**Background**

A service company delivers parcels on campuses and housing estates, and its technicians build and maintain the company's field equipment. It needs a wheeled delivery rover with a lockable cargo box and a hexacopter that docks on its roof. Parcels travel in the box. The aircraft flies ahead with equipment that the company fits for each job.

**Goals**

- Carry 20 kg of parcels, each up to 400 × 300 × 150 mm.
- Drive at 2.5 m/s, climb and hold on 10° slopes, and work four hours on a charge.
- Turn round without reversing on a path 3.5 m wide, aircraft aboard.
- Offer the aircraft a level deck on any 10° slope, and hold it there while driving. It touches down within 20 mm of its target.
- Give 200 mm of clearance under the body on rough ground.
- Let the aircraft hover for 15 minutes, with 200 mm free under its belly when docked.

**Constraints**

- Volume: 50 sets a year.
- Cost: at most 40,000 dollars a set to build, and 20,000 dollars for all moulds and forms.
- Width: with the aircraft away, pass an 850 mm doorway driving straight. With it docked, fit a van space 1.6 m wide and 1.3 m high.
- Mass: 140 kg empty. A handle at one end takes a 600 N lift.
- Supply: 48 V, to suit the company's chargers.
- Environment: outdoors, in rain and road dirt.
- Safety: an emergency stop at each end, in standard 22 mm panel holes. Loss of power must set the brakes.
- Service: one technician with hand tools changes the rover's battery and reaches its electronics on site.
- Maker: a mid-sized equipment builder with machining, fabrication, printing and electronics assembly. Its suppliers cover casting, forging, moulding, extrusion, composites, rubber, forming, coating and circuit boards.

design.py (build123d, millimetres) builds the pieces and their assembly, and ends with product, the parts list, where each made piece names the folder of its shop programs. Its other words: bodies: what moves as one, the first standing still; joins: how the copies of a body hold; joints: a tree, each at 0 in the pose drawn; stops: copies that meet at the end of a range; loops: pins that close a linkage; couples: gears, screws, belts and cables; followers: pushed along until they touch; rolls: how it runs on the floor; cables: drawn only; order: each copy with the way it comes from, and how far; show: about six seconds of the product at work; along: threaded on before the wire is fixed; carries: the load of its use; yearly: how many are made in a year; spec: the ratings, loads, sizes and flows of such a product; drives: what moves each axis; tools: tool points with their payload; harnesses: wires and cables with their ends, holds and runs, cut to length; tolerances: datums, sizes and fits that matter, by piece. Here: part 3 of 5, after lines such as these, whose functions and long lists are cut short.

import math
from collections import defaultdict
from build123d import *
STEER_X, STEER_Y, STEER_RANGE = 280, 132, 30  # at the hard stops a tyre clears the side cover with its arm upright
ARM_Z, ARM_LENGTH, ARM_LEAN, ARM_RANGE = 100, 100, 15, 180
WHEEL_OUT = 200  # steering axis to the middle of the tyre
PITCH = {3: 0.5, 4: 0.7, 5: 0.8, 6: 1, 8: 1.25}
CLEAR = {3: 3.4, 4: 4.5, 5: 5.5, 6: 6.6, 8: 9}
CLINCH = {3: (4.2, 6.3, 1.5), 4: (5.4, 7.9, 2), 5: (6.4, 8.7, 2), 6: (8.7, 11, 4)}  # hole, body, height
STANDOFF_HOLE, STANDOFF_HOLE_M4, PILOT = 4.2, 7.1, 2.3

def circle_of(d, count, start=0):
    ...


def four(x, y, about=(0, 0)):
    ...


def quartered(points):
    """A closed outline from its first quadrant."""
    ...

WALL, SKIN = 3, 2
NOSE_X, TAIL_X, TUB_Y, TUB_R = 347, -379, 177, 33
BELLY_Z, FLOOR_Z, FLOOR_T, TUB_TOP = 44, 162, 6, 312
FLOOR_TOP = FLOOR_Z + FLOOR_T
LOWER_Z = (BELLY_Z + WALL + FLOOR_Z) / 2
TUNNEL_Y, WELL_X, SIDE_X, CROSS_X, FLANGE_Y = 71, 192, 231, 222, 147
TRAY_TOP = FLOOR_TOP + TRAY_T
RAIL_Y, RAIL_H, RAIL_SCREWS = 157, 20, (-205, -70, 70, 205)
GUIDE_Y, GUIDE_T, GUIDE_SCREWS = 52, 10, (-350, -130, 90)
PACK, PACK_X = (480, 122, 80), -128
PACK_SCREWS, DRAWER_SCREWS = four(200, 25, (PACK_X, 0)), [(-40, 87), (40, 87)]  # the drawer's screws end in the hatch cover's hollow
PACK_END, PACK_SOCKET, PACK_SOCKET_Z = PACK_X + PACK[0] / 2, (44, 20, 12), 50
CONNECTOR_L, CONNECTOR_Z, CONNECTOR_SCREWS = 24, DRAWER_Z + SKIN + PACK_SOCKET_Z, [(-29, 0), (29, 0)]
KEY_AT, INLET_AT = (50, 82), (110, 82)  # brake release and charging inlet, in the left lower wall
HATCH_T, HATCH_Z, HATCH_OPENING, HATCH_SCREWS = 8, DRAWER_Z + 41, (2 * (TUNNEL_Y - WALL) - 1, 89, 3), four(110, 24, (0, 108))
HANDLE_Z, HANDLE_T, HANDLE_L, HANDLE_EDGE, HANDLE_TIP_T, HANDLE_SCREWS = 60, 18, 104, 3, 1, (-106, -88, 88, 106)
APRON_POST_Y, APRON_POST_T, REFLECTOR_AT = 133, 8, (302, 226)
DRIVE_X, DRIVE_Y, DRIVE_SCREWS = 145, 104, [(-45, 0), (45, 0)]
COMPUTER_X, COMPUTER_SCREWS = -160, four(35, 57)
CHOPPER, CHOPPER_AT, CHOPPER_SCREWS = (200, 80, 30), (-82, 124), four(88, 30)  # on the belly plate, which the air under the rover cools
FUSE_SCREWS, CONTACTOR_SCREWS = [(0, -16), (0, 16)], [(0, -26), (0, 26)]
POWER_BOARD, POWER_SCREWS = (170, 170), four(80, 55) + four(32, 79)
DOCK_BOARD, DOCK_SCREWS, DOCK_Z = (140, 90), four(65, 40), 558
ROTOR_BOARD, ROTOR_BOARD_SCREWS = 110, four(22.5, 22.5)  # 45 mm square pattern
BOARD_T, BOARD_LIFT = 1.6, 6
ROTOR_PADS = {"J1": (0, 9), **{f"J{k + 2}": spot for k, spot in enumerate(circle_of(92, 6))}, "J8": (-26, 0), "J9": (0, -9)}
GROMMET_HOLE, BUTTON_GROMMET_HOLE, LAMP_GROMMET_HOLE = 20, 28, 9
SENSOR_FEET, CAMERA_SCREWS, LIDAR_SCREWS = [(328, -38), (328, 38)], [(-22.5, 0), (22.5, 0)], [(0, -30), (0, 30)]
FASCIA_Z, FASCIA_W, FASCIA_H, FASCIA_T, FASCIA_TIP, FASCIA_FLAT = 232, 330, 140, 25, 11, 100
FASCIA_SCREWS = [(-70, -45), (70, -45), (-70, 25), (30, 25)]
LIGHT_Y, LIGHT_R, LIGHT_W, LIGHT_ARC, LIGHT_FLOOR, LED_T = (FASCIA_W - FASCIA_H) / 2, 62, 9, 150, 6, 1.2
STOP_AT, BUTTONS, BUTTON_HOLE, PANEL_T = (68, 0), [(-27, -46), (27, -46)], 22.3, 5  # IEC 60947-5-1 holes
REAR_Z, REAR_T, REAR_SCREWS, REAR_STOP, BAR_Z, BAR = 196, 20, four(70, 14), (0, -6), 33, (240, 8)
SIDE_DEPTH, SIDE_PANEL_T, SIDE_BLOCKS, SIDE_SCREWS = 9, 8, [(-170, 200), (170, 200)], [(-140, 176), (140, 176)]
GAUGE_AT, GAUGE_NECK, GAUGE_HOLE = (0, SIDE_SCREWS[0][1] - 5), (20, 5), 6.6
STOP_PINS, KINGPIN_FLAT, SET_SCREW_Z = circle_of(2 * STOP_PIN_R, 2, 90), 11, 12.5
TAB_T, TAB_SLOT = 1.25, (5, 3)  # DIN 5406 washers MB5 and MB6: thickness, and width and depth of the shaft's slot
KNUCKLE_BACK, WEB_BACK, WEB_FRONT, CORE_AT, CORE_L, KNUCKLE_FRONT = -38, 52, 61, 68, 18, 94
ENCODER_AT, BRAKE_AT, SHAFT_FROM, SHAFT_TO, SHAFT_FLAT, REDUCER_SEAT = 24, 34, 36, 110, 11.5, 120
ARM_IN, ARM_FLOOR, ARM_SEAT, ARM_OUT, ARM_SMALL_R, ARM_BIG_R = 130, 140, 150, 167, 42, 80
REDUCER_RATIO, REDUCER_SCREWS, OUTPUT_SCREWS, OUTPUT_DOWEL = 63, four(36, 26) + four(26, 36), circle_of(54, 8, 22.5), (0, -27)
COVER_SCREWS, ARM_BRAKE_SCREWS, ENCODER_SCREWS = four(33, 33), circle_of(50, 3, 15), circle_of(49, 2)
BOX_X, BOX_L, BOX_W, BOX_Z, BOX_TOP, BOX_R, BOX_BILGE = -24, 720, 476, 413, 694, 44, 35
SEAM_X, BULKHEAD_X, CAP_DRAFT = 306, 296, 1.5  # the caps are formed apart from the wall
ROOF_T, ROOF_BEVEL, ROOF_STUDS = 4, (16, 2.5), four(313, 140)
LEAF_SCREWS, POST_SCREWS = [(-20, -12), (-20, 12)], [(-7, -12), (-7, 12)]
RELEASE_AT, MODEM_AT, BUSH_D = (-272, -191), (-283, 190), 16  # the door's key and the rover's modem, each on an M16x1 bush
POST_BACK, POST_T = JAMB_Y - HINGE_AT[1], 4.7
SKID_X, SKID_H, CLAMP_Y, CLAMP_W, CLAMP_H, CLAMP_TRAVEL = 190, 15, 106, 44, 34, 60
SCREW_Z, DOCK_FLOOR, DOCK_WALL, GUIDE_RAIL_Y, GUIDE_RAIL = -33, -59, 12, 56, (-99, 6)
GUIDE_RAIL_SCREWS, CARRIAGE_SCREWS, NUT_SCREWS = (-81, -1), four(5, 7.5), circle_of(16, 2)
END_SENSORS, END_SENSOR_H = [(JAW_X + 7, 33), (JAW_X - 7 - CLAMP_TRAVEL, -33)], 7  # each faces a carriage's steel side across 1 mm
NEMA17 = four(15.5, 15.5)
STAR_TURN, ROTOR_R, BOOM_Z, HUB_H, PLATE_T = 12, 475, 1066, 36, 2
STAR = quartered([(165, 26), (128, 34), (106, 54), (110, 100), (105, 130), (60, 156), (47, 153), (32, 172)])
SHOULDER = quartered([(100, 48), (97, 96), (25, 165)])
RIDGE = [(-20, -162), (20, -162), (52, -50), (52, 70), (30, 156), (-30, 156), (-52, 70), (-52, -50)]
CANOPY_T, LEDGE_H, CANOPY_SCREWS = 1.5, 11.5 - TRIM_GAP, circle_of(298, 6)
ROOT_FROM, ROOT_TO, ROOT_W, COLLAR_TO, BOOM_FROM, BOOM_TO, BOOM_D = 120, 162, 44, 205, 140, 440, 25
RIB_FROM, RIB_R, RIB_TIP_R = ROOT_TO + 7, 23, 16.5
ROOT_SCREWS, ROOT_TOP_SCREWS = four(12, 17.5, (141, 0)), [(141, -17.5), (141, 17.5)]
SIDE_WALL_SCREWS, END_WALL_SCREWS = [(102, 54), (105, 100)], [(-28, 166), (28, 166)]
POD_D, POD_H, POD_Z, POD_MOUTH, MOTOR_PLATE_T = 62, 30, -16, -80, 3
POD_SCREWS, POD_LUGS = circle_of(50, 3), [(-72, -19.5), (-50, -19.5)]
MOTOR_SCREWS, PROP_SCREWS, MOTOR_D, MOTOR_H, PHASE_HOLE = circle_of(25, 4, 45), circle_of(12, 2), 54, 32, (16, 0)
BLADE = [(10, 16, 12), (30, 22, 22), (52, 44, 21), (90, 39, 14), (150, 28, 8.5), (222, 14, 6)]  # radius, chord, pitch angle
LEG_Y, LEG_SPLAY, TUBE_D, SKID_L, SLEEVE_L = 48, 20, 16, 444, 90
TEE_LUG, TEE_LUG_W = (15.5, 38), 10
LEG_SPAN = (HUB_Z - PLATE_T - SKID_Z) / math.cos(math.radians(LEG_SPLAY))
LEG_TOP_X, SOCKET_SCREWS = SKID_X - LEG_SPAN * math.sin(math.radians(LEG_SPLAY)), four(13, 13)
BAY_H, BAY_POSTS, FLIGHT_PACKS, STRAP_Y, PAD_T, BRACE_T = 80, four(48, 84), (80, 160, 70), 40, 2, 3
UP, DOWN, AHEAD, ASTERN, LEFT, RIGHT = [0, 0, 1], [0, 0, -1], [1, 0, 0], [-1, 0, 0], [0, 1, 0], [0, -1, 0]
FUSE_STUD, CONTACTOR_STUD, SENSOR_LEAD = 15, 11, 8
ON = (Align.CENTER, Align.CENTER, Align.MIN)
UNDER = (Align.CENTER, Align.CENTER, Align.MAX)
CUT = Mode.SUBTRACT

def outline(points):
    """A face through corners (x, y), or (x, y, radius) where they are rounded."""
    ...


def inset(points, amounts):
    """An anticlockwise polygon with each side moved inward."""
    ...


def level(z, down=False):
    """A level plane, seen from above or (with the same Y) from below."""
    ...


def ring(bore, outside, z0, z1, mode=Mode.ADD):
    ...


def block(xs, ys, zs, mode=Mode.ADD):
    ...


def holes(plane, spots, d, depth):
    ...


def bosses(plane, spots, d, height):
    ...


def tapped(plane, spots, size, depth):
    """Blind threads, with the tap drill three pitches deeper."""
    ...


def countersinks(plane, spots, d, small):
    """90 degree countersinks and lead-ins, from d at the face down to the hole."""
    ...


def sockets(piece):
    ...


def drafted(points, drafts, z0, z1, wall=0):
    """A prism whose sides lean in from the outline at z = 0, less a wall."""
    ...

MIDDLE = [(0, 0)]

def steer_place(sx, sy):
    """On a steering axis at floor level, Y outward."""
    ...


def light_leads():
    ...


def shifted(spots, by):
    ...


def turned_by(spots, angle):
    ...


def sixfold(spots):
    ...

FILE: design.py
def make_arm_root():
    mouth = Plane.YZ.offset(COLLAR_TO)
    with BuildPart() as root:
        with BuildSketch(Plane.YZ.offset(ROOT_TO)) as collar:  # four ribs blend into the collar
            Circle(15.5)
            for turn in (-45, 45):
                Rectangle(2 * RIB_R, 3, rotation=turn)
            fillet([corner for corner in collar.vertices() if abs(corner.Y) > 1 and Vector(corner).length < 16], 5.5)
        extrude(amount=COLLAR_TO - ROOT_TO)
        with BuildSketch():  # and taper toward its mouth
            add(outline([(RIB_FROM, RIB_R + 0.2), (COLLAR_TO, RIB_TIP_R), (COLLAR_TO, RIB_R + 0.2)]))
        revolve(axis=Axis.X, mode=CUT)
        with BuildSketch(Plane.YZ.offset(ROOT_FROM)):
            RectangleRounded(ROOT_W, HUB_H, 1)
        extrude(amount=ROOT_TO - ROOT_FROM)
        holes(mouth, MIDDLE, BOOM_D + 0.2, COLLAR_TO - BOOM_FROM)
        holes(mouth, MIDDLE, 20, COLLAR_TO - ROOT_FROM)
        countersinks(mouth, MIDDLE, BOOM_D + 1.2, BOOM_D + 0.2)
        tapped(level(-HUB_H / 2, down=True), [(-x, y) for x, y in ROOT_SCREWS], 3, 7)
        tapped(level(HUB_H / 2), ROOT_TOP_SCREWS, 3, 7)
    return root.part


def hub_wall(turn, spots):
    """The wall between two arm roots, which lies across Y once the hub is turned so far."""
    star, spots = turned_by(STAR, turn), turned_by(spots, turn)
    with BuildPart() as wall:
        with BuildSketch():
            add(outline([(*p, 3) for p in star]))
            add(outline(inset(star, 2)), mode=CUT)
            add(outline([(0, 0), *circle_of(500, 6, 60)[:2]]), mode=Mode.INTERSECT)
            with PolarLocations(ROOT_TO, 6):
                Rectangle(100, ROOT_W + 0.6, mode=CUT)
            with Locations(*spots):
                Circle(4.5)
        extrude(amount=HUB_H / 2, both=True)
        holes(level(HUB_H / 2), spots, PILOT, HUB_H)
    return wall.part


def make_hub_side_wall():
    return hub_wall(60, SIDE_WALL_SCREWS)


def make_hub_end_wall():
    with BuildPart() as wall:
        add(hub_wall(0, END_WALL_SCREWS))
        with BuildSketch(Plane.XZ.offset(-STAR[7][1])):  # vent
            SlotOverall(16, 6)
        extrude(amount=3, mode=CUT)
    return wall.part


def canopy_body(wall=0):
    with BuildPart() as body:
        add(drafted(STAR, 14, -3, LEDGE_H - wall, wall))
        chamfer(body.edges().group_by(Axis.Z)[-1], 1.5 - 0.6 * wall)
        for points, draft, crown, ball in ((SHOULDER, 32, 31, 800), (RIDGE, 38, 42, 540)):
            with BuildPart() as tier:
                with Locations((0, 0, LEDGE_H)):
                    add(drafted(points, draft, -4, crown - LEDGE_H + 1, wall))
                with Locations((0, 0, crown - ball)):
                    Sphere(ball - wall, rotation=(0, 90, 0), mode=Mode.INTERSECT)
    return body.part


def make_canopy():
    with BuildPart() as canopy:
        add(canopy_body())
        add(canopy_body(CANOPY_T), mode=CUT)
        split(bisect_by=Plane.XY)
        holes(level(LEDGE_H), CANOPY_SCREWS, CLEAR[3], CANOPY_T)
    return canopy.part


def pod_well():
    """The room for the speed controller, between three screw bosses."""
    with BuildPart() as well:
        with Locations((0, 0, POD_Z + 2.5)):
            Cone(POD_D / 2 - 3, POD_D / 2 - 2.5, POD_H, align=ON)
            with Locations(*POD_SCREWS):
                Cone(4.6, 4.1, POD_H, align=ON, mode=CUT)
                Cone(CLEAR[3] / 2, CLEAR[3] / 2 + 0.3, POD_H, align=ON)
    return well.part


def pod_bore():
    with BuildPart() as bore:
        with Locations(Plane.YZ.offset(POD_MOUTH)):
            Cone(11.5, 10, 60, align=ON)
    return bore.part


def pod_moulding():
    top, r = POD_Z + POD_H, POD_D / 2
    with BuildPart() as pod:
        with BuildSketch(Plane.XZ):
            add(outline([(0, POD_Z), (r - 2.2, POD_Z), (r - 0.2, POD_Z + 2), (r, 0), (r - 0.2, top), (0, top)]))
        revolve(axis=Axis.Z)
        bosses(Plane.YZ.offset(POD_MOUTH), MIDDLE, 31, 56)
        block((-r - 0.5, 0), (-20, 20), (top, top + 5), CUT)
        with Locations(*[(x, 0) for x, _ in POD_LUGS]):
            add(drafted(quartered([(5, 6.2)]), -0.6, -24, -12))
        add(drafted([(POD_MOUTH - 1, -0.5), (-38, -0.5), (-38, 0.5), (POD_MOUTH - 1, 0.5)], 1, -25, -5), mode=CUT)  # the slit lets two screws draw the collar shut
        add(pod_well(), mode=CUT)
        add(pod_bore(), mode=CUT)
    return pod.part


def make_motor_housing():
    with BuildPart() as pod:
        add(pod_moulding())
        seat = Plane((BOOM_TO - ROTOR_R, 0, 0), (0, 1, 0), (-1, 0, 0))
        holes(seat.offset(50), MIDDLE, BOOM_D, 50)
        with Locations(seat):
            Cone(10, BOOM_D / 2, 1.5, align=UNDER, mode=CUT)
        holes(Plane.XZ.offset(7), POD_LUGS, CLEAR[3], 14)
        holes(level(POD_Z + 2.5), POD_SCREWS, CLEAR[3], 2.5)
    return pod.part


def make_motor_plate():
    top = level(MOTOR_PLATE_T)
    with BuildPart() as plate:
        ring(8, POD_D, 0, MOTOR_PLATE_T)
        holes(top, MOTOR_SCREWS, CLEAR[3], MOTOR_PLATE_T)
        holes(top, POD_SCREWS, 3, MOTOR_PLATE_T)
        holes(top, [PHASE_HOLE], 9, MOTOR_PLATE_T)
    return plate.part


def make_rotor_motor():
    with BuildPart() as stator:
        ring(0, 44, 0, 5)
        ring(0, 20, 5, 8)
        ring(0, 46, 8, 24)
        holes(level(24), MIDDLE, 6.05, 22)
        holes(level(0, down=True), MOTOR_SCREWS, 3, 5)
    return stator.part


def make_rotor_bell():
    with BuildPart() as bell:
        ring(0, MOTOR_D, 3, MOTOR_H)
        chamfer(bell.edges().sort_by(Axis.Z)[-1], 2)
        ring(6, 47, 3, 24.1, CUT)
        ring(0, 4, MOTOR_H, MOTOR_H + 12)
        holes(level(MOTOR_H), PROP_SCREWS, 3, 7)
        holes(level(MOTOR_H), circle_of(36, 6, 30), 8, 8)
    return bell.part


def make_propeller_ccw():
    """Two twisted blades that turn anticlockwise, seen from above."""
    with BuildPart() as blade:
        for radius, chord, angle in BLADE:
            with BuildSketch(Plane((radius, (16 - chord) / 4, 5), (0, *circle_of(2, 1, angle)[0]), (1, 0, 0))):
                with BuildLine():
                    Polyline((-chord / 2, -0.5), (-chord / 2, -1.3), (chord / 2, -1.3), (chord / 2, -0.2))
                    ThreePointArc((chord / 2, -0.2), (0, max(3.2 - radius / 45, 0.5)), (-chord / 2, -0.5))
                make_face()
        loft(ruled=True)
    with BuildPart() as prop:
        ring(4.05, 30, 0, 10)
        with Locations(Rot(0, 0, 0), Rot(0, 0, 180)):
            add(blade.part)
        holes(level(10), PROP_SCREWS, 3.2, 10)
    return prop.part


def make_propeller_cw():
    with BuildPart() as prop:
        add(make_propeller_ccw())
        mirror(about=Plane.XZ, mode=Mode.REPLACE)
    return prop.part

def make_leg_socket():
    leg = Plane(Rot(0, 180 - LEG_SPLAY, 0))
    with BuildPart() as socket:
        bosses(leg, MIDDLE, 23, 44)
        split(bisect_by=Plane.XY, keep=Keep.BOTTOM)
        with BuildSketch():
            RectangleRounded(35, 35, 4.5)
        extrude(amount=-9)
        holes(leg.offset(44), MIDDLE, TUBE_D + 0.2, 34)
        holes(Plane.XY, SOCKET_SCREWS, PILOT, 9)
    return socket.part


def make_leg_brace():
    """Two collars on a skid's legs, tied to the corners of the battery bay."""
    x, (post_x, post_y) = LEG_TOP_X + (BAY_H + BRACE_T) * math.tan(math.radians(LEG_SPLAY)), BAY_POSTS[0]
    line = [(post_x, -post_y), (x, -LEG_Y), (x, LEG_Y), (post_x, post_y)]
    legs = Plane(Pos(x, 0, 0) * Rot(0, -LEG_SPLAY, 0))
    with BuildPart() as brace:
        with BuildSketch():
            for start, end in zip(line, line[1:]):
                SlotCenterPoint((Vector(start) + Vector(end)) / 2, end, 10)
        extrude(amount=BRACE_T)
        bosses(legs.offset(-6), circle_of(2 * LEG_Y, 2, 90), 22, 18)
        split(bisect_by=Plane.XY)
        holes(legs.offset(12), circle_of(2 * LEG_Y, 2, 90), TUBE_D + 0.2, 20)
        holes(level(BRACE_T), BAY_POSTS[:2], CLEAR[3], BRACE_T)
    return brace.part


def make_skid_tee():
    with BuildPart() as tee:
        Cylinder(11.5, 36, rotation=(90, 0, 0))
        ring(0, 22, 0, 42)
        ring(0, 25, 36, 42)
        with BuildSketch(Plane.XZ):  # a screw through two lugs pinches the collar on the leg
            SlotCenterPoint((10, TEE_LUG[1]), TEE_LUG, 8)
        extrude(amount=TEE_LUG_W / 2, both=True)
        block((0, 20), (-0.5, 0.5), (26, 42), CUT)
        holes(Plane.XZ.offset(TEE_LUG_W / 2), [TEE_LUG], CLEAR[3], TEE_LUG_W)
        Cylinder(TUBE_D / 2 + 0.1, 36, rotation=(90, 0, 0), mode=CUT)
        holes(level(42), MIDDLE, TUBE_D + 0.2, 30)
    return tee.part


def tube(d, length):
    with BuildPart() as stock:
        ring(d - 2, d, 0, length)
    return stock.part


def make_arm_tube():
    return tube(BOOM_D - 0.06, BOOM_TO - BOOM_FROM)


def make_leg():
    return tube(TUBE_D, LEG_SPAN - 22)


def make_skid():
    return tube(TUBE_D, SKID_L)


def make_skid_sleeve():
    with BuildPart() as sleeve:
        ring(0, 2 * SKID_H, 5 - SLEEVE_L, 5)
        fillet(sleeve.edges().sort_by(Axis.Z)[-1], 5)
        chamfer(sleeve.edges().sort_by(Axis.Z)[0], 6)
        holes(Plane.XY, MIDDLE, TUBE_D, SLEEVE_L)
    return sleeve.part


def make_bay_plate():
    x, y = BAY_POSTS[0]
    with BuildPart() as plate:
        with BuildSketch():
            add(outline(quartered([(FLIGHT_PACKS[0] / 2, y - 26, 4), (x + 8, y - 10, 4), (x + 8, y + 8, 7)])))
            RectangleRounded(40, 120, 12, mode=CUT)
        extrude(amount=-PLATE_T)
        holes(Plane.XY, BAY_POSTS, CLEAR[3], PLATE_T)
    return plate.part


def make_battery_pad():
    return case(FLIGHT_PACKS[0], FLIGHT_PACKS[1], PAD_T, 6)


def make_battery_strap():
    with BuildPart() as strap:
        with BuildSketch(Plane.XZ):
            RectangleRounded(FLIGHT_PACKS[0] + 3, FLIGHT_PACKS[2] + PAD_T + PLATE_T + 3, 1.5)
            Rectangle(FLIGHT_PACKS[0], FLIGHT_PACKS[2] + PAD_T + PLATE_T, mode=CUT)
        extrude(amount=10, both=True)
    return strap.part


def case(length, width, height, radius=3, piece=None):
    with BuildPart() as unit:
        with BuildSketch():
            RectangleRounded(length, width, radius)
        extrude(amount=height)
        sockets(piece)
    return unit.part


def make_flight_battery():
    return case(FLIGHT_PACKS[0] / 2, *FLIGHT_PACKS[1:], 6, "Flight battery")


def make_damping_pad():
    return case(40, 70, 4)


def make_flight_controller():
    return case(44, 84, 13, piece="Flight controller")


def make_satellite_receiver():
    return case(40, 40, 13, 12, "Satellite receiver")


def make_radio():
    return case(28, 44, 11, piece="Radio")


def make_landing_camera():
    with BuildPart() as camera:
        add(case(42, 22, 13, piece="Landing camera"))
        ring(0, 12, 13, 17)
    return camera.part


# ================================================================ Boards and electric units
def board(size, spots):
    with BuildPart() as laminate:
        add(case(*size, BOARD_T))
        holes(level(BOARD_T), spots, 3.2, BOARD_T)
    return laminate.part


def make_power_board():
    return board(POWER_BOARD, POWER_SCREWS)


def make_dock_board():
    return board(DOCK_BOARD, DOCK_SCREWS)


def make_distribution_board():
    with BuildPart() as laminate:
        ring(0, ROTOR_BOARD, 0, BOARD_T)
        holes(level(BOARD_T), ROTOR_BOARD_SCREWS, 3.2, BOARD_T)
        holes(level(BOARD_T), four(7, ROTOR_PADS["J1"][1]), 3.5, BOARD_T)  # plated, for the wires
        holes(level(BOARD_T), sixfold(shifted([(0, y) for y in (-9, -3, 3, 9)], ROTOR_PADS["J2"])), 1.7, BOARD_T)
    return laminate.part


def make_battery():
    with BuildPart() as pack:
        with Locations((PACK_X, 0)):
            add(case(*PACK, 6))
        holes(level(8), PACK_SCREWS, 5, 8)
        with Locations(Plane((PACK_END, 0, PACK_SOCKET_Z), (0, 1, 0), (1, 0, 0))):
            Box(*PACK_SOCKET, align=UNDER, mode=CUT)
    return pack.part


def footed(foot, body, spots):
    """A unit on a 4 mm foot with holes for M4."""
    with BuildPart() as unit:
        add(case(*foot, 4))
        add(case(*body))
        holes(level(4), spots, CLEAR[4], 4)
    return unit.part


def make_servo_drive():
    return footed((100, 70), (78, 70, 28, 3, "Servo drive"), DRIVE_SCREWS)


def make_brake_chopper():
    with BuildPart() as chopper:
        add(case(*CHOPPER))
        holes(level(0, down=True), CHOPPER_SCREWS, 4, 9)
    return chopper.part


def make_modem():
    with BuildPart() as dome:
        ring(0, 56, 0, 18)
        fillet(dome.edges().sort_by(Axis.Z)[-1], 10)
        ring(0, BUSH_D, -12, 0)
    return dome.part


def make_computer():
    with BuildPart() as computer:
        add(footed((90, 124), (90, 102, 48, 3, "Computer"), COMPUTER_SCREWS))
        with BuildSketch(level(48)):
            with GridLocations(8, 1, 10, 1):
                Rectangle(4, 102)
        extrude(amount=-6, mode=CUT)
    return computer.part


def make_main_fuse():
    with BuildPart() as holder:
        add(footed((20, 42), (50, 20, 14), FUSE_SCREWS))
        bosses(level(14), circle_of(2 * FUSE_STUD, 2), 5, 10)
    return holder.part


def make_contactor():
    with BuildPart() as contactor:
        add(footed((20, 62), (40, 40, 48, 16), CONTACTOR_SCREWS))
        bosses(level(48), circle_of(2 * CONTACTOR_STUD, 2), 5, 10)
    return contactor.part


def make_speed_controller():
    return case(30, 22, 6)


def make_lidar():
    with BuildPart() as lidar:
        add(case(40, 68, 3, 8))
        ring(0, 50, 3, 18)
        ring(0, 46, 18, 38)
        holes(level(3), LIDAR_SCREWS, CLEAR[3], 3)
        sockets("Lidar")
    return lidar.part


def make_camera():
    with BuildPart() as camera:
        add(case(90, 25, 25, 10))
        holes(level(0, down=True), CAMERA_SCREWS, 3, 7)
        holes(level(25), [(-25, 0), (0, 0), (25, 0)], 10, 1)
        sockets("Camera")
    return camera.part


def make_end_sensor():
    with BuildPart() as sensor:
        add(case(8, 24, END_SENSOR_H, 1))
        holes(level(END_SENSOR_H), MIDDLE, 3.2, END_SENSOR_H)
    return sensor.part


def make_stop_button():
    with BuildPart() as button:
        ring(0, 38, 8, 24)
        fillet(button.edges().sort_by(Axis.Z)[-1], 3)
        ring(0, 29, 0, 8)
        ring(0, 22, -40, 0)
    return button.part


def make_push_button():
    with BuildPart() as button:
        ring(0, 30, 0, 3)
        chamfer(button.edges().sort_by(Axis.Z)[-1], 1.5)
        ring(0, 22, -30, 4)
    return button.part


def make_key_switch():
    with BuildPart() as switch:
        add(make_push_button())
        block((-0.8, 0.8), (-4, 4), (-8, 4), CUT)
    return switch.part


def make_charging_inlet():  # with its cap on
    with BuildPart() as inlet:
        ring(0, 28, 0, 12)
        chamfer(inlet.edges().sort_by(Axis.Z)[-1], 2)
        ring(0, 32, 0, 2.5)
        ring(0, 22, -30, 0)
    return inlet.part


# ================================================================ Standard parts
def socket_in(z, across, depth):
    with BuildSketch(level(z)) as hexagon:
        RegularPolygon(across / 2, 6, major_radius=False)
    extrude(hexagon.sketch, -depth, mode=CUT)


def cap_screw(d, length):
    head, key = {3: (5.5, 2.5), 4: (7, 3), 5: (8.5, 4), 6: (10, 5), 8: (13, 6)}[d]
    with BuildPart() as screw:
        ring(0, head, 0, d)
        chamfer(screw.edges().sort_by(Axis.Z)[-1], d / 10)
        ring(0, d, -length, 0)
        socket_in(d, key, 0.55 * d)
    return screw.part


def button_screw(d, length):
    head, key = {3: (5.7, 2), 4: (7.6, 2.5), 5: (9.5, 3), 6: (10.5, 4)}[d]
    with BuildPart() as screw:
        with BuildSketch(Plane.XZ):
            add(outline([(0, -length), (d / 2, -length), (d / 2, 0), (head / 2, 0), (head / 2, 0.1 * d), (0.33 * head, 0.55 * d, 0.3 * d), (0, 0.55 * d)]))
        revolve(axis=Axis.Z)
        socket_in(0.55 * d, key, 0.33 * d)
    return screw.part


def countersunk_screw(d, length):
    with BuildPart() as screw:
        Cone(d / 2, 1.12 * d, 0.62 * d, align=UNDER)
        ring(0, d, -length, 0)
        socket_in(0, 0.6 * d, 0.44 * d)
    return screw.part


def set_screw(d, length):
    with BuildPart() as screw:
        ring(0, d, -length, 0)
        chamfer(screw.edges().sort_by(Axis.Z)[0], d / 12)
        socket_in(0, d / 2, d / 2)
    return screw.part


def tapping_screw(d, length):
    with BuildPart() as screw:
        with BuildSketch(Plane.XZ):
            add(outline([(0, -length), (0.3, -length), (d / 2, 0.8 * d - length), (d / 2, 0), (2.75, 0), (2.75, 2.4, 1), (0, 2.4)]))
        revolve(axis=Axis.Z)
    return screw.part


def sleeve(bore, outside, z0, z1, edge=0):
    with BuildPart() as part:
        ring(bore, outside, z0, z1)
        if edge:
            chamfer(part.edges().filter_by(GeomType.CIRCLE), edge)
    return part.part


def hexagon(bore, across, height):
    with BuildPart() as nut:
        with BuildSketch():
            RegularPolygon(across / 2, 6, major_radius=False)
            Circle(bore / 2, mode=CUT)
        extrude(amount=height)
    return nut.part


def lock_nut(d):
    across, body, height = {3: (5.5, 2.4, 4), 5: (8, 4.7, 6.2)}[d]
    with BuildPart() as nut:
        add(hexagon(d, across, body))
        ring(d, 0.9 * across, body, height)
    return nut.part


def clinch_nut(d):
    hole, body, height = CLINCH[d]
    with BuildPart() as nut:
        ring(d, body, 0, height)
        ring(d, hole, -0.9, 0)
    return nut.part


def slotted_nut(d, outside, height):
    with BuildPart() as nut:
        with BuildSketch():
            Circle(outside / 2)
            Circle(d / 2, mode=CUT)
            with PolarLocations(outside / 2, 4):
                Rectangle(4, 5, mode=CUT)
        extrude(amount=height)
        ring(d + 7, outside + 1, 0, 1, CUT)
    return nut.part


def tab_washer(d, nut, outside):
    """DIN 5406: its tongue lies in the shaft's slot, and one of its tabs is bent up into a slot of the nut."""
    with BuildPart() as washer:
        with BuildSketch():
            Circle(d / 2 + 3.75)
            with PolarLocations(outside / 2, 13):
                Rectangle(7, 4, align=(Align.MAX, Align.CENTER))
            Circle(d / 2 + 0.05, mode=CUT)
            with Locations((0, d / 2)):
                Rectangle(TAB_SLOT[0] - 0.2, 5)
        extrude(amount=TAB_T)
        block((nut / 2 - 0.6, outside), (-2.1, 2.1), (0, TAB_T), CUT)
        block((nut / 2 - 0.6 - TAB_T, nut / 2 - 0.6), (-2, 2), (0, 4.5))
    return washer.part


def make_slot_nut():
    with BuildPart() as nut:
        Box(20, 15, 6, align=UNDER)
        holes(Plane.XY, MIDDLE, 6, 6)
    return nut.part


def grommet(sheet, bore, hole=GROMMET_HOLE):
    with BuildPart() as rubber:
        ring(bore, hole + min(3, hole / 6), -sheet - 2, 2)
        ring(hole, hole + 6, -sheet, 0, CUT)
    return rubber.part


def make_tie_mount():
    with BuildPart() as mount:
        add(case(16, 16, 1.5, 2))
        block((-4, 4), (-3, 3), (1.5, 5))
        block((-2.5, 2.5), (-3, 3), (1.5, 3.5), CUT)
    return mount.part


# ================================================================ Pieces
SHEET, BAR_ALLOY, HARD_ALLOY, STEEL = "aluminium 5052-H32", "aluminium 6061-T6", "aluminium 7075-T6", "alloy steel 42CrMo4"
ANODISED = "#1b1b1c anodised"
SILVER, BLACK, DARK, BLACK_PLASTIC, TINTED = "#bfc1c6 paint", "#1b1b1c paint", "#38383a paint", "#202022 plastic", "#2c2d30 plastic"


def made(material, finish, *names):
    return {name: {"folder": name.lower().replace(" ", "_"), "material": material, "finish": finish} for name in names}


def bought(name, material, finish, grams, threads=None):
    return {"bought": name, "material": material, "finish": finish, "grams": grams, **({"threads": threads} if threads else {})}


def threads(spots, d, z0, z1, pitch=None, male=False):
    return [{"male": male, "d": d, "pitch": pitch or PITCH[d], "from": [x, y, z0], "to": [x, y, z1]} for x, y in spots]


STEERING = ("hollow-shaft servo actuator 48 V 200 W, cycloidal reducer 85:1, size 80, 78 N m rated, 156 N m peak, 390 N m in a shock, "
            "with spring-applied brake for 170 N m, absolute encoder, and CAN driver with STO input")
ARM_MOTOR = "frameless brushless motor 69 x 18, 48 V 400 W, 1.25 N m, with Hall sensors"
REDUCER = "hollow cycloidal reducer 63:1, size 80, 78 N m rated, with crossed-roller output bearing and lip seal"
ARM_BRAKE = "spring-applied brake 24 V 7 W, 2 N m"
ARM_ENCODER = "hollow absolute magnetic encoder with its own ball bearing, 17 bit, RS-485, 5 V"
WHEEL_MOTOR = "frameless outer-rotor hub motor 160 x 20, 48 V 350 W, 15 N m, with Hall sensors and RS-485 encoder board"
WHEEL_BRAKE = "spring-applied brake 24 V 18 W, 25 N m"
STEPPER = "NEMA 17 stepper motor 12 V 1 A with lead screw Tr8x2 and flange nut"
GUIDE = "miniature profile rail MGN9, 105 long, with carriage MGN9C"
HINGE = "concealed torque hinge, 1 N m, opens 110 degrees"
STAY = "sliding door stay, stainless, arm 180, riveted to its track and door bracket"
LATCH = "motor-driven slam latch 12 V 6 W, draws its bolt with 60 N, with 7 to 12 N spring ejector, door reed switch and lever for a release cable"
ROTOR_MOTOR = "outer-rotor brushless motor 4616, 340 rpm/V, 22.2 V 500 W, with two ball bearings"
KINGPIN_BEARING = "angular-contact ball bearing 7006-2RS, 30 x 55 x 13"
WHEEL_BEARING = "sealed deep-groove ball bearing 6005-2RS C3, 25 x 47 x 12"
ROTOR_BEARING = "sealed deep-groove ball bearing 6805-2RS C3, 25 x 37 x 7"
D_SEAL = "hollow D seal 7 x 7 of EPDM sponge, 15 N/m at 2 mm, self-adhesive, joined into a ring"

PIECES = {
    **made(SHEET, BLACK, "Floor plate", "Belly plate", "Lower wall", "Left lower wall", "Side wall", "Front wall", "Rear wall", "Cross wall", "Handle doubler", "Apron post"),
    **made(SHEET, BLACK, "Drawer keeper", "Drawer rail", "Connector bracket", "Lid", "Lid hatch", "Riser channel", "Rim half", "Sensor bracket"),
    **made(SHEET, ANODISED, "Wheel shroud", "Knuckle cover", "Arm cover", "Slot collar"),
    **made(SHEET, "aluminium", "Electronics tray", "Battery drawer", "Door frame", "Clamp tray", "Gutter", "Gutter end", "Drain pipe"),
    **made(SHEET, DARK, "Slot shutter"),
    **made(SHEET, SILVER, "Front skirt", "Rear skirt", "Box wall", "Floor hatch", "Front bulkhead", "Rear bulkhead", "Door sill", "Door jamb", "Door", "End panel"),
    **made(BAR_ALLOY, BLACK, "Handle", "Battery hatch"),
    **made(BAR_ALLOY, ANODISED, "Clamp block", "Clamp jaw", "Arm root", "Lower plate", "Upper plate", "Motor plate", "Bay plate"),
    **made(BAR_ALLOY, DARK, "Roof"),
    **made(BAR_ALLOY, "aluminium", "Corner bracket", "Hub shell", "Hub plate", "Wire tube", "Crossbar", "Bearing spacer"),
    **made("aluminium 6063-T6", "aluminium", "Deck rail"),
    **made(HARD_ALLOY, ANODISED, "Knuckle", "Eccentric arm"),
    **made(STEEL, "zinc steel", "Kingpin", "Axle", "Rotor shaft"),
    **made("stainless steel 304", "stainless steel", "Striker", "Handle tip"),
    **made("ABS", SILVER, "Box cap", "Side cover", "Wheel cover"),
    **made("ABS", DARK, "Control fascia", "Rear fascia", "Side panel", "Hatch cover"),
    **made("ABS", BLACK, "Service hatch"),
    **made("ABS", BLACK_PLASTIC, "Cover foot", "Panel jamb"),
    **made("PA6-GF30", BLACK_PLASTIC, "Motor housing"),
    **made("ASA", BLACK_PLASTIC, "Cover block", "Loom carrier", "Hub side wall", "Hub end wall", "Leg socket", "Leg brace", "Skid tee"),
    **made("PETG", "white plastic", "Light guide", "Light bar"),
    **made("PC", TINTED, "Sensor window", "Rear neck", "Neck cover", "Visor"),
    **made("PC", "#e6e6e6 paint", "Canopy"),
    **made("acetal (POM)", "white plastic", "Drawer guide"),
    **made("rubber EPDM", "black rubber", "Shroud gasket", "Knuckle gasket", "Arm gasket", "Jaw liner", "Battery pad"),
    **made("foam", "black rubber", "Lid gasket", "Battery gasket", "Service gasket", "Neck seal", "Slot seal", "Damping pad"),
    **made("FR4", "green plastic", "Power board", "Dock board", "Distribution board"),
    "Steering actuator": bought(STEERING, "aluminium", BLACK, 1620),
    "Steering output": bought(STEERING, "steel", "steel", 480, [{"male": False, "d": 8, "pitch": PITCH[8], "from": [0, -22, SET_SCREW_Z], "to": [0, -KINGPIN_FLAT, SET_SCREW_Z]}]),
    "Arm stator": bought(ARM_MOTOR, "steel", "copper", 270),
    "Arm rotor": bought(ARM_MOTOR, "steel", "steel", 130),
    "Reducer case": bought(REDUCER, "steel", "blackened steel", 850),
    "Reducer input": bought(REDUCER, "steel", "steel", 70),
    "Reducer output": bought(REDUCER, "steel", "blackened steel", 480, threads(OUTPUT_SCREWS, 6, ARM_IN, ARM_IN - 13)),
    "Arm brake": bought(ARM_BRAKE, "steel", "zinc steel", 190, threads(ARM_BRAKE_SCREWS, 4, WEB_BACK, WEB_BACK - 9) + threads(ENCODER_SCREWS, 3, BRAKE_AT, BRAKE_AT + 7)),
    "Arm brake disc": bought(ARM_BRAKE, "steel", "steel", 40),
    "Arm encoder": bought(ARM_ENCODER, "aluminium", "blue plastic", 20),
    "Arm encoder ring": bought(ARM_ENCODER, "steel", "steel", 15),
    "Wheel stator": bought(WHEEL_MOTOR, "steel", "copper", 1750),
    "Wheel magnet ring": bought(WHEEL_MOTOR, "steel", "steel", 640),
    "Wheel brake": bought(WHEEL_BRAKE, "steel", "zinc steel", 700),
    "Wheel brake disc": bought(WHEEL_BRAKE, "steel", "steel", 130),
    "Tyre": bought("foam-filled tyre 14 x 2.50 (64-254)", "rubber", "black rubber", 1500),
    "Hub seal": bought("radial lip seal 30 x 40 x 5 NBR", "rubber NBR", "black rubber", 5),
    "Hub cap": bought("sealing end cap 52 x 7, NBR on a steel cup", "rubber NBR", "black rubber", 16),
    "V-ring": bought("V-ring face seal V-60A, NBR", "rubber NBR", "black rubber", 6),
    "Bearing shim": bought("shim washer 25 x 32, chosen from 0.1 to 1 thick", "spring steel", "steel", 1),
    "Set screw": {"bought": "ISO4026 M8x10"},
    "Wear sleeve": bought("stainless shaft wear sleeve 30 x 30.6 x 8", "stainless steel", "stainless steel", 2),
    "Keyway sealant": bought("neutral-cure silicone sealant", "silicone", "black rubber", 0.4),
    "Diamond pin": bought("hardened diamond locating pin DIN 6321 C 6 x 7, head 6 g6, shank 4 n6 x 6", "tool steel O1", "steel", 1.5),
    "Stop pin": bought("hardened dowel pin ISO 8734 12 m6 x 32", "bearing steel 100Cr6", "steel", 28),
    "Kingpin bearing inner": bought(KINGPIN_BEARING, "steel", "steel", 45),
    "Kingpin bearing outer": bought(KINGPIN_BEARING, "steel", "steel", 70),
    "Wheel bearing inner": bought(WHEEL_BEARING, "steel", "steel", 30),
    "Wheel bearing outer": bought(WHEEL_BEARING, "steel", "steel", 50),
    "Rotor bearing inner": bought(ROTOR_BEARING, "steel", "steel", 8),
    "Rotor bearing outer": bought(ROTOR_BEARING, "steel", "steel", 14),
    "Kingpin lock nut": bought("slotted shaft nut DIN 981 KM6, M30x1.5", "steel", "steel", 45, threads(MIDDLE, 30, 0, 7, 1.5)),
    "Kingpin tab washer": bought("tab washer DIN 5406 MB6", "steel", "steel", 8),
    "Axle lock nut": bought("slotted shaft nut DIN 981 KM5, M25x1.5", "steel", "steel", 30, threads(MIDDLE, 25, 0, 7, 1.5)),
    "Axle tab washer": bought("tab washer DIN 5406 MB5", "steel", "steel", 6),
    "Battery": bought("lithium-ion battery 48 V 30 Ah, with BMS and thermistors; its drawer socket carries main outlet, 5 A auxiliary outlet, CAN and a switched 10 A charge port", "aluminium", "#30435c paint", 10500, threads(PACK_SCREWS, 5, 0, 8)),
    "Drawer connector": bought("floating blind-mate drawer connector, two 50 A, two 15 A and six 5 A contacts, 10,000 matings", "PBT", BLACK_PLASTIC, 55),
    "Drawer stop": bought("self-clinching spring plunger with pull knob, 6 mm pin", "stainless steel", "stainless steel", 14),
    "Charging inlet": bought("charging socket 22 mm, 60 V 15 A, IP67, with captive cap", "PA6", BLACK_PLASTIC, 22, threads(MIDDLE, 22, 0, -14, 1, True)),
    "Key switch": bought("key switch 22 mm, changeover 3 A, breaks before it makes, key held while on, IP67", "stainless steel", "stainless steel", 40, threads(MIDDLE, 22, 0, -14, 1, True)),
    "Brake chopper": bought("brake chopper with flat resistor, clamps at 56 V, 500 W on a cooled plate, 800 W for 10 s, with a thermal switch that opens at 85 C", "aluminium", "aluminium", 750,
                            threads(CHOPPER_SCREWS, 4, 0, 9)),
    "Servo drive": bought("two-channel brushless servo drive 48 V, 2 x 10 A, 25 A peak, CAN, with STO input, two brake outputs and a 48 V brake release input", "aluminium", "#8a2020 paint", 260),
    "Modem": bought("roof dome with LTE modem, RTK satellite receiver, 915 MHz radio and their aerials, Ethernet and CAN, 12 V 4 W, IP67", "ASA", DARK, 95, threads(MIDDLE, BUSH_D, 0, -12, 1, True)),
    "Bush nut": bought("thin nut M16x1", "brass", "stainless steel", 4, threads(MIDDLE, BUSH_D, 0, 4, 1)),
    "Side reflector": bought("self-adhesive reflector 20 x 16", "acrylic", "#9a9ca0 plastic", 1),
    "Computer": bought("fanless navigation computer 12 V 15 W, with inertial sensor, four USB sockets, Ethernet and CAN", "aluminium", DARK, 650),
    "Main fuse": bought("MIDI fuse 58 V 30 A in its holder", "PA6", BLACK_PLASTIC, 45),
    "Contactor": bought("DC contactor 72 V 100 A, coil 12 V 4 W", "PA6", BLACK_PLASTIC, 190),
    "Lidar": bought("lidar scanner 5 V 2 W, 25 m, USB", "PC", BLACK_PLASTIC, 110),
    "Camera": bought("stereo depth camera 5 V 2 W, USB-C", "aluminium", "aluminium", 75, threads(CAMERA_SCREWS, 3, 0, 7)),
    "Stop button": bought("emergency stop button 22 mm, two NC contacts 3 A, IP65", "PA6", "#c42a3c plastic", 45, threads(MIDDLE, 22, 0, -14, 1, True)),
    "Push button": bought("stainless push button 22 mm, NO 2 A, IP65", "stainless steel", "stainless steel", 30, threads(MIDDLE, 22, 0, -14, 1, True)),
    "Button ring": bought("knurled mounting ring M22x1", "PA6", BLACK_PLASTIC, 3, threads(MIDDLE, 22, 0, 5, 1)),
    "LED arc": bought("white LED arc module 12 V 2 W, with its own leads", "FR4", "white plastic", 4),
    "LED strip": bought("white LED strip 12 V 2 W", "FR4", "white plastic", 4),
    "Charge gauge": bought("self-adhesive battery gauge 48 V 0.2 W, five LEDs, potted, with its own leads", "PC", BLACK_PLASTIC, 5),
    "Hinge post": bought(HINGE, "zinc", "zinc steel", 28, [{"male": False, "d": 4, "pitch": PITCH[4], "from": [x, POST_BACK, z], "to": [x, POST_BACK - POST_T, z]} for x, z in POST_SCREWS]),
    "Hinge leaf": bought(HINGE, "zinc", "zinc steel", 28),
    "Stay track": bought(STAY, "stainless steel", "stainless steel", 120),
    "Stay arm": bought(STAY, "stainless steel", "stainless steel", 45),
    "Stay bracket": bought(STAY, "stainless steel", "stainless steel", 20),
    "Door latch": bought(LATCH, "PA6", BLACK_PLASTIC, 170),
    "Latch bolt": bought(LATCH, "steel", "steel", 18),
    "Latch ejector": bought(LATCH, "acetal (POM)", BLACK_PLASTIC, 5),
    "Door magnet": bought("neodymium disc magnet 10 x 5, nickel-plated", "steel", "steel", 3),
    "Door seal": bought("hollow D seal 10 x 10 of EPDM sponge, 15 N/m at 2 mm, self-adhesive, joined into a ring", "foam", "black rubber", 30),
    "Panel gasket": bought(f"{D_SEAL} of 1030 mm", "foam", "black rubber", 14),
    "Lid hatch seal": bought(f"{D_SEAL} of 1180 mm", "foam", "black rubber", 16),
    "Key release": bought("key-operated cable release 16 mm, with its Bowden cable", "zinc", "stainless steel", 40, threads(MIDDLE, BUSH_D, 0, 22, 1, True)),
    "Clamp stepper": bought(STEPPER, "steel", "blackened steel", 220, threads(NEMA17, 3, 0, -7)),
    "Lead screw": bought(STEPPER, "stainless steel", "steel", 50),
    "Lead nut": bought(STEPPER, "brass", "brass", 12),
    "Guide rail": bought(GUIDE, "stainless steel", "steel", 40),
    "Guide carriage": bought(GUIDE, "stainless steel", "steel", 16, threads(CARRIAGE_SCREWS, 3, 10, 6)),
    "End sensor": bought("inductive limit switch 12 V, NPN, senses steel at 2.5 mm from its end", "PBT", BLACK_PLASTIC, 4),
    "Skid sensor": bought("flush photoelectric sensor 8 mm, 12 V, NPN, background suppressed beyond 12 mm, IP67", "stainless steel", BLACK_PLASTIC, 6),
    "Rotor motor": bought(ROTOR_MOTOR, "aluminium", BLACK, 115, threads(MOTOR_SCREWS, 3, 0, 5)),
    "Rotor bell": bought(ROTOR_MOTOR, "aluminium", BLACK, 65, threads(PROP_SCREWS, 3, MOTOR_H, MOTOR_H - 7)),
    "Propeller CCW": bought("carbon propeller 17.5 x 5.5 in, CCW", "carbon fibre", TINTED, 34),
    "Propeller CW": bought("carbon propeller 17.5 x 5.5 in, CW", "carbon fibre", TINTED, 34),
    "Speed controller": bought("brushless speed controller (ESC) 22.2 V 40 A", "FR4", BLACK_PLASTIC, 14),
    "Arm tube": bought("carbon tube 25 x 23 x 300", "carbon fibre", BLACK_PLASTIC, 35),
    "Leg": bought(f"carbon tube 16 x 14 x {LEG_SPAN - 22:.0f}", "carbon fibre", BLACK_PLASTIC, 23),
    "Skid": bought("carbon tube 16 x 14 x 444", "carbon fibre", BLACK_PLASTIC, 32),
    "Skid sleeve": bought("foam rubber skid sleeve 16 x 30 x 90, tapered at its mouth", "foam", "black rubber", 8),
    "Flight battery": bought("lithium-polymer flight battery 22.2 V 6 Ah 25 C, with protection and thermistor", "PC", BLACK_PLASTIC, 790),
    "Battery strap": bought("hook-and-loop strap 20 x 350", "fabric", "black rubber", 7),
    "Flight controller": bought("flight controller 5 V 3 W, with inertial sensors, barometer and two supply inputs that stand in for each other", "ABS", BLACK_PLASTIC, 40),
    "Satellite receiver": bought("RTK satellite receiver with compass, 5 V", "ABS", BLACK_PLASTIC, 30),
    "Radio": bought("control and telemetry radio 5 V, 915 MHz", "ABS", BLACK_PLASTIC, 20),
    "Landing camera": bought("precision landing camera 5 V 1 W, with range finder and target tracking, serial", "ABS", BLACK_PLASTIC, 16),
    "Bay post": bought("hexagon spacer M3 x 80, female", "aluminium", BLACK, 6, threads(MIDDLE, 3, 0, BAY_H)),
    "Panel spacer": bought("hexagon spacer M4 x 60, female", "aluminium", "aluminium", 7, threads(MIDDLE, 4, 0, 60)),
    "Dock post": bought("hexagon spacer M4 x 55, female", "aluminium", "aluminium", 6.5, threads(MIDDLE, 4, 0, -ROOF_T - DOCK_FLOOR)),
    "Slot nut": bought("T-slot nut M6, slot 8", "steel", "zinc steel", 12, threads(MIDDLE, 6, 0, -6)),
    "Tray grommet": bought("rubber grommet 20 x 11, for 4 mm sheet", "rubber EPDM", "black rubber", 3),
    "Lid grommet": bought("split rubber grommet 20 x 3.6, for 3 mm sheet", "rubber EPDM", "black rubber", 3),
    "Feed grommet": bought("split rubber grommet 20 x 4.4, for 3 mm sheet", "rubber EPDM", "black rubber", 3),
    "Box grommet": bought("split rubber grommet 20 x 4.4, for 2 mm sheet", "rubber EPDM", "black rubber", 3),
    "Drain grommet": bought("rubber grommet 16 x 12, for 2 mm sheet", "rubber EPDM", "black rubber", 1),
    "Button grommet": bought("rubber grommet 28 x 21, for 3 mm sheet", "rubber EPDM", "black rubber", 3),
    "Lamp grommet": bought("rubber grommet 9 x 3.4, for 3 mm sheet", "rubber EPDM", "black rubber", 1),
    "Lid spacer": bought("plain spacer 10 x 5.3 x 4", "aluminium", "aluminium", 1),
    "Tie mount": bought("self-adhesive cable tie mount 16 x 16", "PA6", "white plastic", 1),
    "Dowel": {"bought": "ISO2338 6x18"},
    "Insert M4": {"bought": "INSERT M4x8"},
    "Panel stud": {"bought": "STUD M4x10", "finish": SILVER},
    "Roof stud": {"bought": "STUD M5x16", "finish": DARK},
    "Dock stud": {"bought": "STUD M4x12", "finish": DARK},
    **{f"Washer M{d}": {"bought": f"ISO7089 M{d}"} for d in (4, 5)},
    **{f"Lock nut M{d}": {"bought": f"ISO10511 M{d}"} for d in (3, 5)},
    "Tapping screw": {"bought": "TAPPING 2.9x9.5"},
    **{f"Clinch nut M{d}": {"bought": f"CLINCH M{d}"} for d in CLINCH},
    **{f"Standoff M3x{length}": {"bought": f"STANDOFF M3x{length}"} for length in (8, 10, 12)},
    "Standoff M4x8": {"bought": "STANDOFF M4x8"},
}
SCREW_KINDS = {"Cap": "ISO4762", "Button": "ISO7380", "Countersunk": "ISO10642"}


# ================================================================ Assembly
PLACES, BODIES, TIES = defaultdict(list), defaultdict(list, frame=[]), {}
JOINS, JOINTS, LOOPS, DRIVES, COUPLES, STOPS, FOLLOWERS, WHEELS, HARNESSES = [], [], [], [], [], [], [], [], []
HERE, ACROSS, HALF_TURN, OVER = Location(), Rot(0, 0, 90), Rot(0, 0, 180), Rot(0, 180, 0)
FACING_X, FACING_DOOR = Plane.YZ.location, Plane.XZ.location
NOSE, TAIL, BOX = Pos(NOSE_X, 0, 0) * FACING_X, Pos(TAIL_X, 0, 0) * HALF_TURN * FACING_X, Pos(BOX_X, 0, 0)
FASCIA, REAR_FASCIA = NOSE * Pos(0, FASCIA_Z), TAIL * Pos(0, REAR_Z)
TRAY, HUB = Pos(0, 0, TRAY_TOP), BOX * Rot(0, 0, STAR_TURN)
DOCK_FACE = BOX * HALF_TURN * Pos(BULKHEAD_X + SKIN, 0, 0) * FACING_X
CONNECTOR = Pos(PACK_END + CONNECTOR_L, 0, CONNECTOR_Z) * HALF_TURN * FACING_X
FACING_LEFT = Rot(-90, 0, 0)


def point(place, x=0, y=0, z=0):
    return [round(v, 3) for v in (place * Pos(x, y, z)).position]


def way(place, x=0, y=0, z=1):
    return [round(v, 6) for v in (place * Pos(x, y, z)).position - place.position]


def spread(place, spots, z=0, down=False):
    return [place * Pos(x, y, z) * (OVER if down else HERE) for x, y in spots]


def copies(piece, places, body="frame", to=None, by=None):
    """Places copies of a piece on a body, each joined to the copy named."""
    names = [f"{piece}-{len(PLACES[piece]) + k + 1}" for k in range(len(places))]
    PLACES[piece] += places
    BODIES[body] += names
    JOINS.extend([name, to, by] for name in names if to)
    return names


class Bench:
    """The steps in which one sub-assembly is built."""

    def __init__(self, name, body="frame"):
        self.name, self.body, self.steps = name, body, []

    def step(self, names, side=None, travel=60, **more):
        self.steps.append({"put": names, **({"from": side, "travel": travel} if side else {}), **more})
        return names

    def several(self, piece, places, side=None, travel=60, body=None, to=None, by=None, **more):
        return self.step(copies(piece, places, body or self.body, to, by), side, travel, **more)

    def put(self, piece, place, *args, **words):
        return self.several(piece, [place], *args, **words)[0]

    def unit(self, parts, place, side=None, travel=60, **more):
        """The parts of one bought unit, each on its own body."""
        return self.step([copies(piece, [place], body)[0] for piece, body in parts.items()], side, travel, **more)

    def fasten(self, piece, place, travel, body=None, drop=0, across=0):
        """A screw goes in along its axis, after it has been lowered by drop, so far across from its line."""
        if drop:
            return self.put(piece, place, body=body, path=[way(place, z=travel), *([[0, across, 0]] if across else []), [0, 0, drop]])
        return self.put(piece, place, way(place), travel, body)

    def screws(self, kind, d, length, places, body=None, travel=None, drop=0, across=0):
        lock = "nylon patch" if d <= 4 else "thread lock"  # the small screws meet plastics, which liquid thread lock cracks
        name = f"{kind} screw M{d}x{length} with {lock}"
        PIECES[name] = {"bought": f"{SCREW_KINDS[kind]} M{d}x{length}", "finish": "black zinc steel"}
        return [self.fasten(name, place, travel or length + 4, body, drop, across) for place in places]

    def tapping(self, places, travel=12, drop=0):
        return [self.fasten("Tapping screw", place, travel, drop=drop) for place in places]

    def press(self, piece, places, into, body=None, side=1):
        return [self.put(piece, place, way(place, z=side), 14, body, into, "press") for place in places]

    def grommets(self, piece, places, into):
        return self.several(piece, places, way(places[0]), 10, None, into, "snap")

    def ties(self, places, on, body=None):
        """Named mounts, each for a bundle that runs along its X."""
        TIES.update({name: self.put("Tie mount", place, way(place), 8, body, on, "glue") for name, place in places.items()})

    def bearing(self, name, place, inner, outer, side, travel=60):
        return self.unit({f"{name} inner": inner, f"{name} outer": outer}, place, side, travel)

    def fit(self, other, side=None, travel=60, **more):
        self.steps.append({"group": other.name, "steps": other.steps})
        self.step(["@" + other.name], side, travel, **more)


def join(by, first, *others):
    JOINS.extend([first, other, by] for other in others)


def joint(name, kind, on, moves, at, axis, **more):
    JOINTS.append({"name": name, "type": kind, "on": on, "moves": moves, "at": at, "axis": axis, **more})


def drive(name, by, rated, peak, speed, **more):
    DRIVES.append({"joint": name, "by": by, "rated": rated, "peak": peak, "speed": speed, **more})


def build_tub():
    """TIG-welded, then powder-coated."""
    b = Bench("tub")
    floor = b.put("Floor plate", HERE)
    lower = [b.put(piece, Pos(0, 0, LOWER_Z) * turn, DOWN, to=floor, by="weld") for piece, turn in (("Left lower wall", HERE), ("Lower wall", Rot(180, 0, 0)))]
    for s, wall in zip((1, -1), lower):
        b.put("Drawer rail", Pos(0, s * (TUNNEL_Y - WALL - FLOOR_T / 2), 0) * FACING_DOOR, DOWN, to=wall, by="weld")
    cross = b.several("Cross wall", [turn * Pos(CROSS_X, 0, 0) for turn in (HERE, HALF_TURN)], UP, to=floor, by="weld")
    belly = b.put("Belly plate", HERE, DOWN)
    join("weld", belly, *lower)
    keeper = b.put("Drawer keeper", Pos(PACK_END, 0, 0), UP, 260, to=belly, by="weld")
    stand = Bench("connector bracket")
    bracket = stand.put("Connector bracket", Pos(PACK_END + CONNECTOR_L, 0, 0), to=keeper, by="weld")
    stand.press("Clinch nut M4", spread(CONNECTOR, CONNECTOR_SCREWS, -WALL, True), bracket)
    b.fit(stand, UP, 260)
    doublers = b.several("Handle doubler", [Pos(NOSE_X - WALL - FLOOR_T / 2, 0, 0) * turn * FACING_X for turn in (HERE, HALF_TURN)], AHEAD, to=floor, by="weld")
    for doubler, wall in zip(doublers, lower):
        join("weld", doubler, wall, "Front wall-1")
    sides = []
    for name, turn, side in (("right", HERE, RIGHT), ("left", HALF_TURN, LEFT)):
        wall = Bench(f"{name} wall")
        sides.append(wall.put("Side wall", turn))
        wall.press("Clinch nut M4", spread(turn, [(x, -RAIL_Y) for x in RAIL_SCREWS], TUB_TOP - WALL, True), sides[-1])
        wall.press("Clinch nut M4", spread(turn * Pos(0, -TUB_Y, 0) * FACING_DOOR, SIDE_SCREWS, -WALL, True), sides[-1])
        b.fit(wall, side)
        join("weld", sides[-1], floor, *cross)
    for piece, turn, face in (("Front wall", HERE, NOSE), ("Rear wall", HALF_TURN, TAIL)):
        end = b.put(piece, turn, way(face), 170)
        join("weld", end, floor, *sides, *lower)
        b.several("Apron post", spread(face, [(-APRON_POST_Y, HATCH_Z), (APRON_POST_Y, HATCH_Z)]), way(face), to=end, by="weld")
    return b


def fit_button(b, piece, place, panel=PANEL_T, reach=45, drop=0):
    b.put(piece, place, way(place), 50)
    b.fasten("Button ring", place * Pos(0, 0, -panel) * OVER, reach, drop=drop)


def fit_handle(b, place):
    out = way(place, *AHEAD)
    b.put("Handle tip", place, out, to=b.put("Handle", place, out), by="glue")

def dress_tub(b):
    b.press("Clinch nut M5", spread(TAIL, HATCH_SCREWS, -WALL, True), "Rear wall-1")
    for face, buttons, lamps, wall in ((FASCIA, [STOP_AT, *BUTTONS], light_leads(), "Front wall-1"), (REAR_FASCIA, [REAR_STOP], [(0, BAR_Z)], "Rear wall-1")):
        b.grommets("Button grommet", spread(face, buttons), wall)
        b.grommets("Lamp grommet", spread(face, lamps), wall)
    for y in (-GUIDE_Y, GUIDE_Y):
        b.put("Drawer guide", Pos(0, y, BELLY_Z + WALL), path=[[0, 0, 10], [-520, 0, 0]])
        b.screws("Button", 4, 12, spread(HERE, [(x, y) for x in GUIDE_SCREWS], BELLY_Z, True))
    b.ties({"nose": Pos(280, 0, FLOOR_TOP), "tail": Pos(-290, 0, FLOOR_TOP), **{f"light {s}": Pos(331, 80 * s, FLOOR_TOP) * ACROSS for s in (-1, 1)}}, "Floor plate-1")
    b.put("Drawer connector", CONNECTOR, path=[[-12, 0, 0], [0, 0, 220]])
    b.screws("Button", 4, 10, spread(CONNECTOR, CONNECTOR_SCREWS, 4), travel=45)
    b.ties({"belly": Pos(150, 100, BELLY_Z + WALL) * Rot(0, 0, -40)}, "Belly plate-1")
    b.put("Brake chopper", Pos(*CHOPPER_AT, BELLY_Z + WALL), path=[[0, 0, 15], [0, -60, 0], [0, 0, 280]])  # on thermal paste
    b.screws("Button", 4, 10, spread(Pos(*CHOPPER_AT), CHOPPER_SCREWS, BELLY_Z, True))
    TIES["key"] = b.put("Tie mount", Pos(40, TUB_Y - WALL, 136) * FACING_DOOR, to="Left lower wall-1", by="glue", path=[[0, -80, 0], [0, 0, 200]])
    for piece, (x, z) in (("Key switch", KEY_AT), ("Charging inlet", INLET_AT)):
        fit_button(b, piece, Pos(x, TUB_Y, z) * FACING_LEFT, WALL, 80, 250)
    for y, facing in ((-TUB_Y, FACING_DOOR), (TUB_Y, FACING_LEFT)):
        b.put("Side reflector", Pos(REFLECTOR_AT[0], y, REFLECTOR_AT[1]) * facing, way(facing), to="Front wall-1", by="glue")
    fit_handle(b, Pos(NOSE_X, 0, HANDLE_Z))
    b.screws("Button", 6, 20, spread(NOSE, [(y, HANDLE_Z) for y in HANDLE_SCREWS], -WALL - FLOOR_T, True))

    front = Bench("control fascia")
    fascia = front.put("Control fascia", FASCIA)
    front.press("Insert M4", spread(FASCIA, FASCIA_SCREWS, 0, True), fascia)
    for piece in ("LED arc", "Light guide"):
        front.several(piece, [FASCIA * HALF_TURN, FASCIA], AHEAD, to=fascia, by="glue")
    fit_button(front, "Stop button", FASCIA * Pos(*STOP_AT, FASCIA_T))
    for spot in BUTTONS:
        fit_button(front, "Push button", FASCIA * Pos(*spot, FASCIA_T))
    b.fit(front, AHEAD)
    b.screws("Cap", 4, 10, spread(FASCIA, FASCIA_SCREWS, -WALL, True), travel=24, drop=130)

    rear = Bench("rear fascia")
    fascia = rear.put("Rear fascia", REAR_FASCIA)
    rear.press("Insert M4", spread(REAR_FASCIA, REAR_SCREWS, 0, True), fascia)
    for piece, z in (("LED strip", 0), ("Light bar", LED_T)):
        rear.put(piece, REAR_FASCIA * Pos(0, BAR_Z, REAR_T - LIGHT_FLOOR + z), ASTERN, to=fascia, by="glue")
    fit_button(rear, "Stop button", REAR_FASCIA * Pos(*REAR_STOP, REAR_T - 2))
    b.fit(rear, ASTERN)
    b.screws("Cap", 4, 10, spread(REAR_FASCIA, REAR_SCREWS, -WALL, True))

    for name, turn in (("right", HERE), ("left", HALF_TURN)):
        face, side = turn * Pos(0, -TUB_Y, 0) * FACING_DOOR, Bench(f"{name} side cover")
        cover = side.put("Side cover", face)
        side.several("Cover block", spread(face, SIDE_BLOCKS), way(face, z=-1), to=cover, by="glue")
        b.fit(side, way(face))
        b.tapping(spread(face, SIDE_BLOCKS, -WALL, True), 42, 120)
        panel = b.put("Side panel", face, way(face))
        b.screws("Button", 4, 10, spread(face, SIDE_SCREWS, 4))
        b.put("Charge gauge", face * Pos(*GAUGE_AT, 4), way(face), to=panel, by="glue")


def corner_places(sx, sy):
    """The frames of a corner's steering axis, knuckle, arm, axle and wheel."""
    knuckle = Plane((sx * STEER_X, sy * STEER_Y, ARM_Z), (-sy, 0, 0), (0, sy, 0)).location
    arm = knuckle * Rot(0, 0, sx * sy * ARM_LEAN)
    axle = arm * Pos(0, ARM_LENGTH, WHEEL_OUT)
    return steer_place(sx, sy), knuckle, arm, axle, axle * Rot(0, 0, -sx * sy * ARM_LEAN)
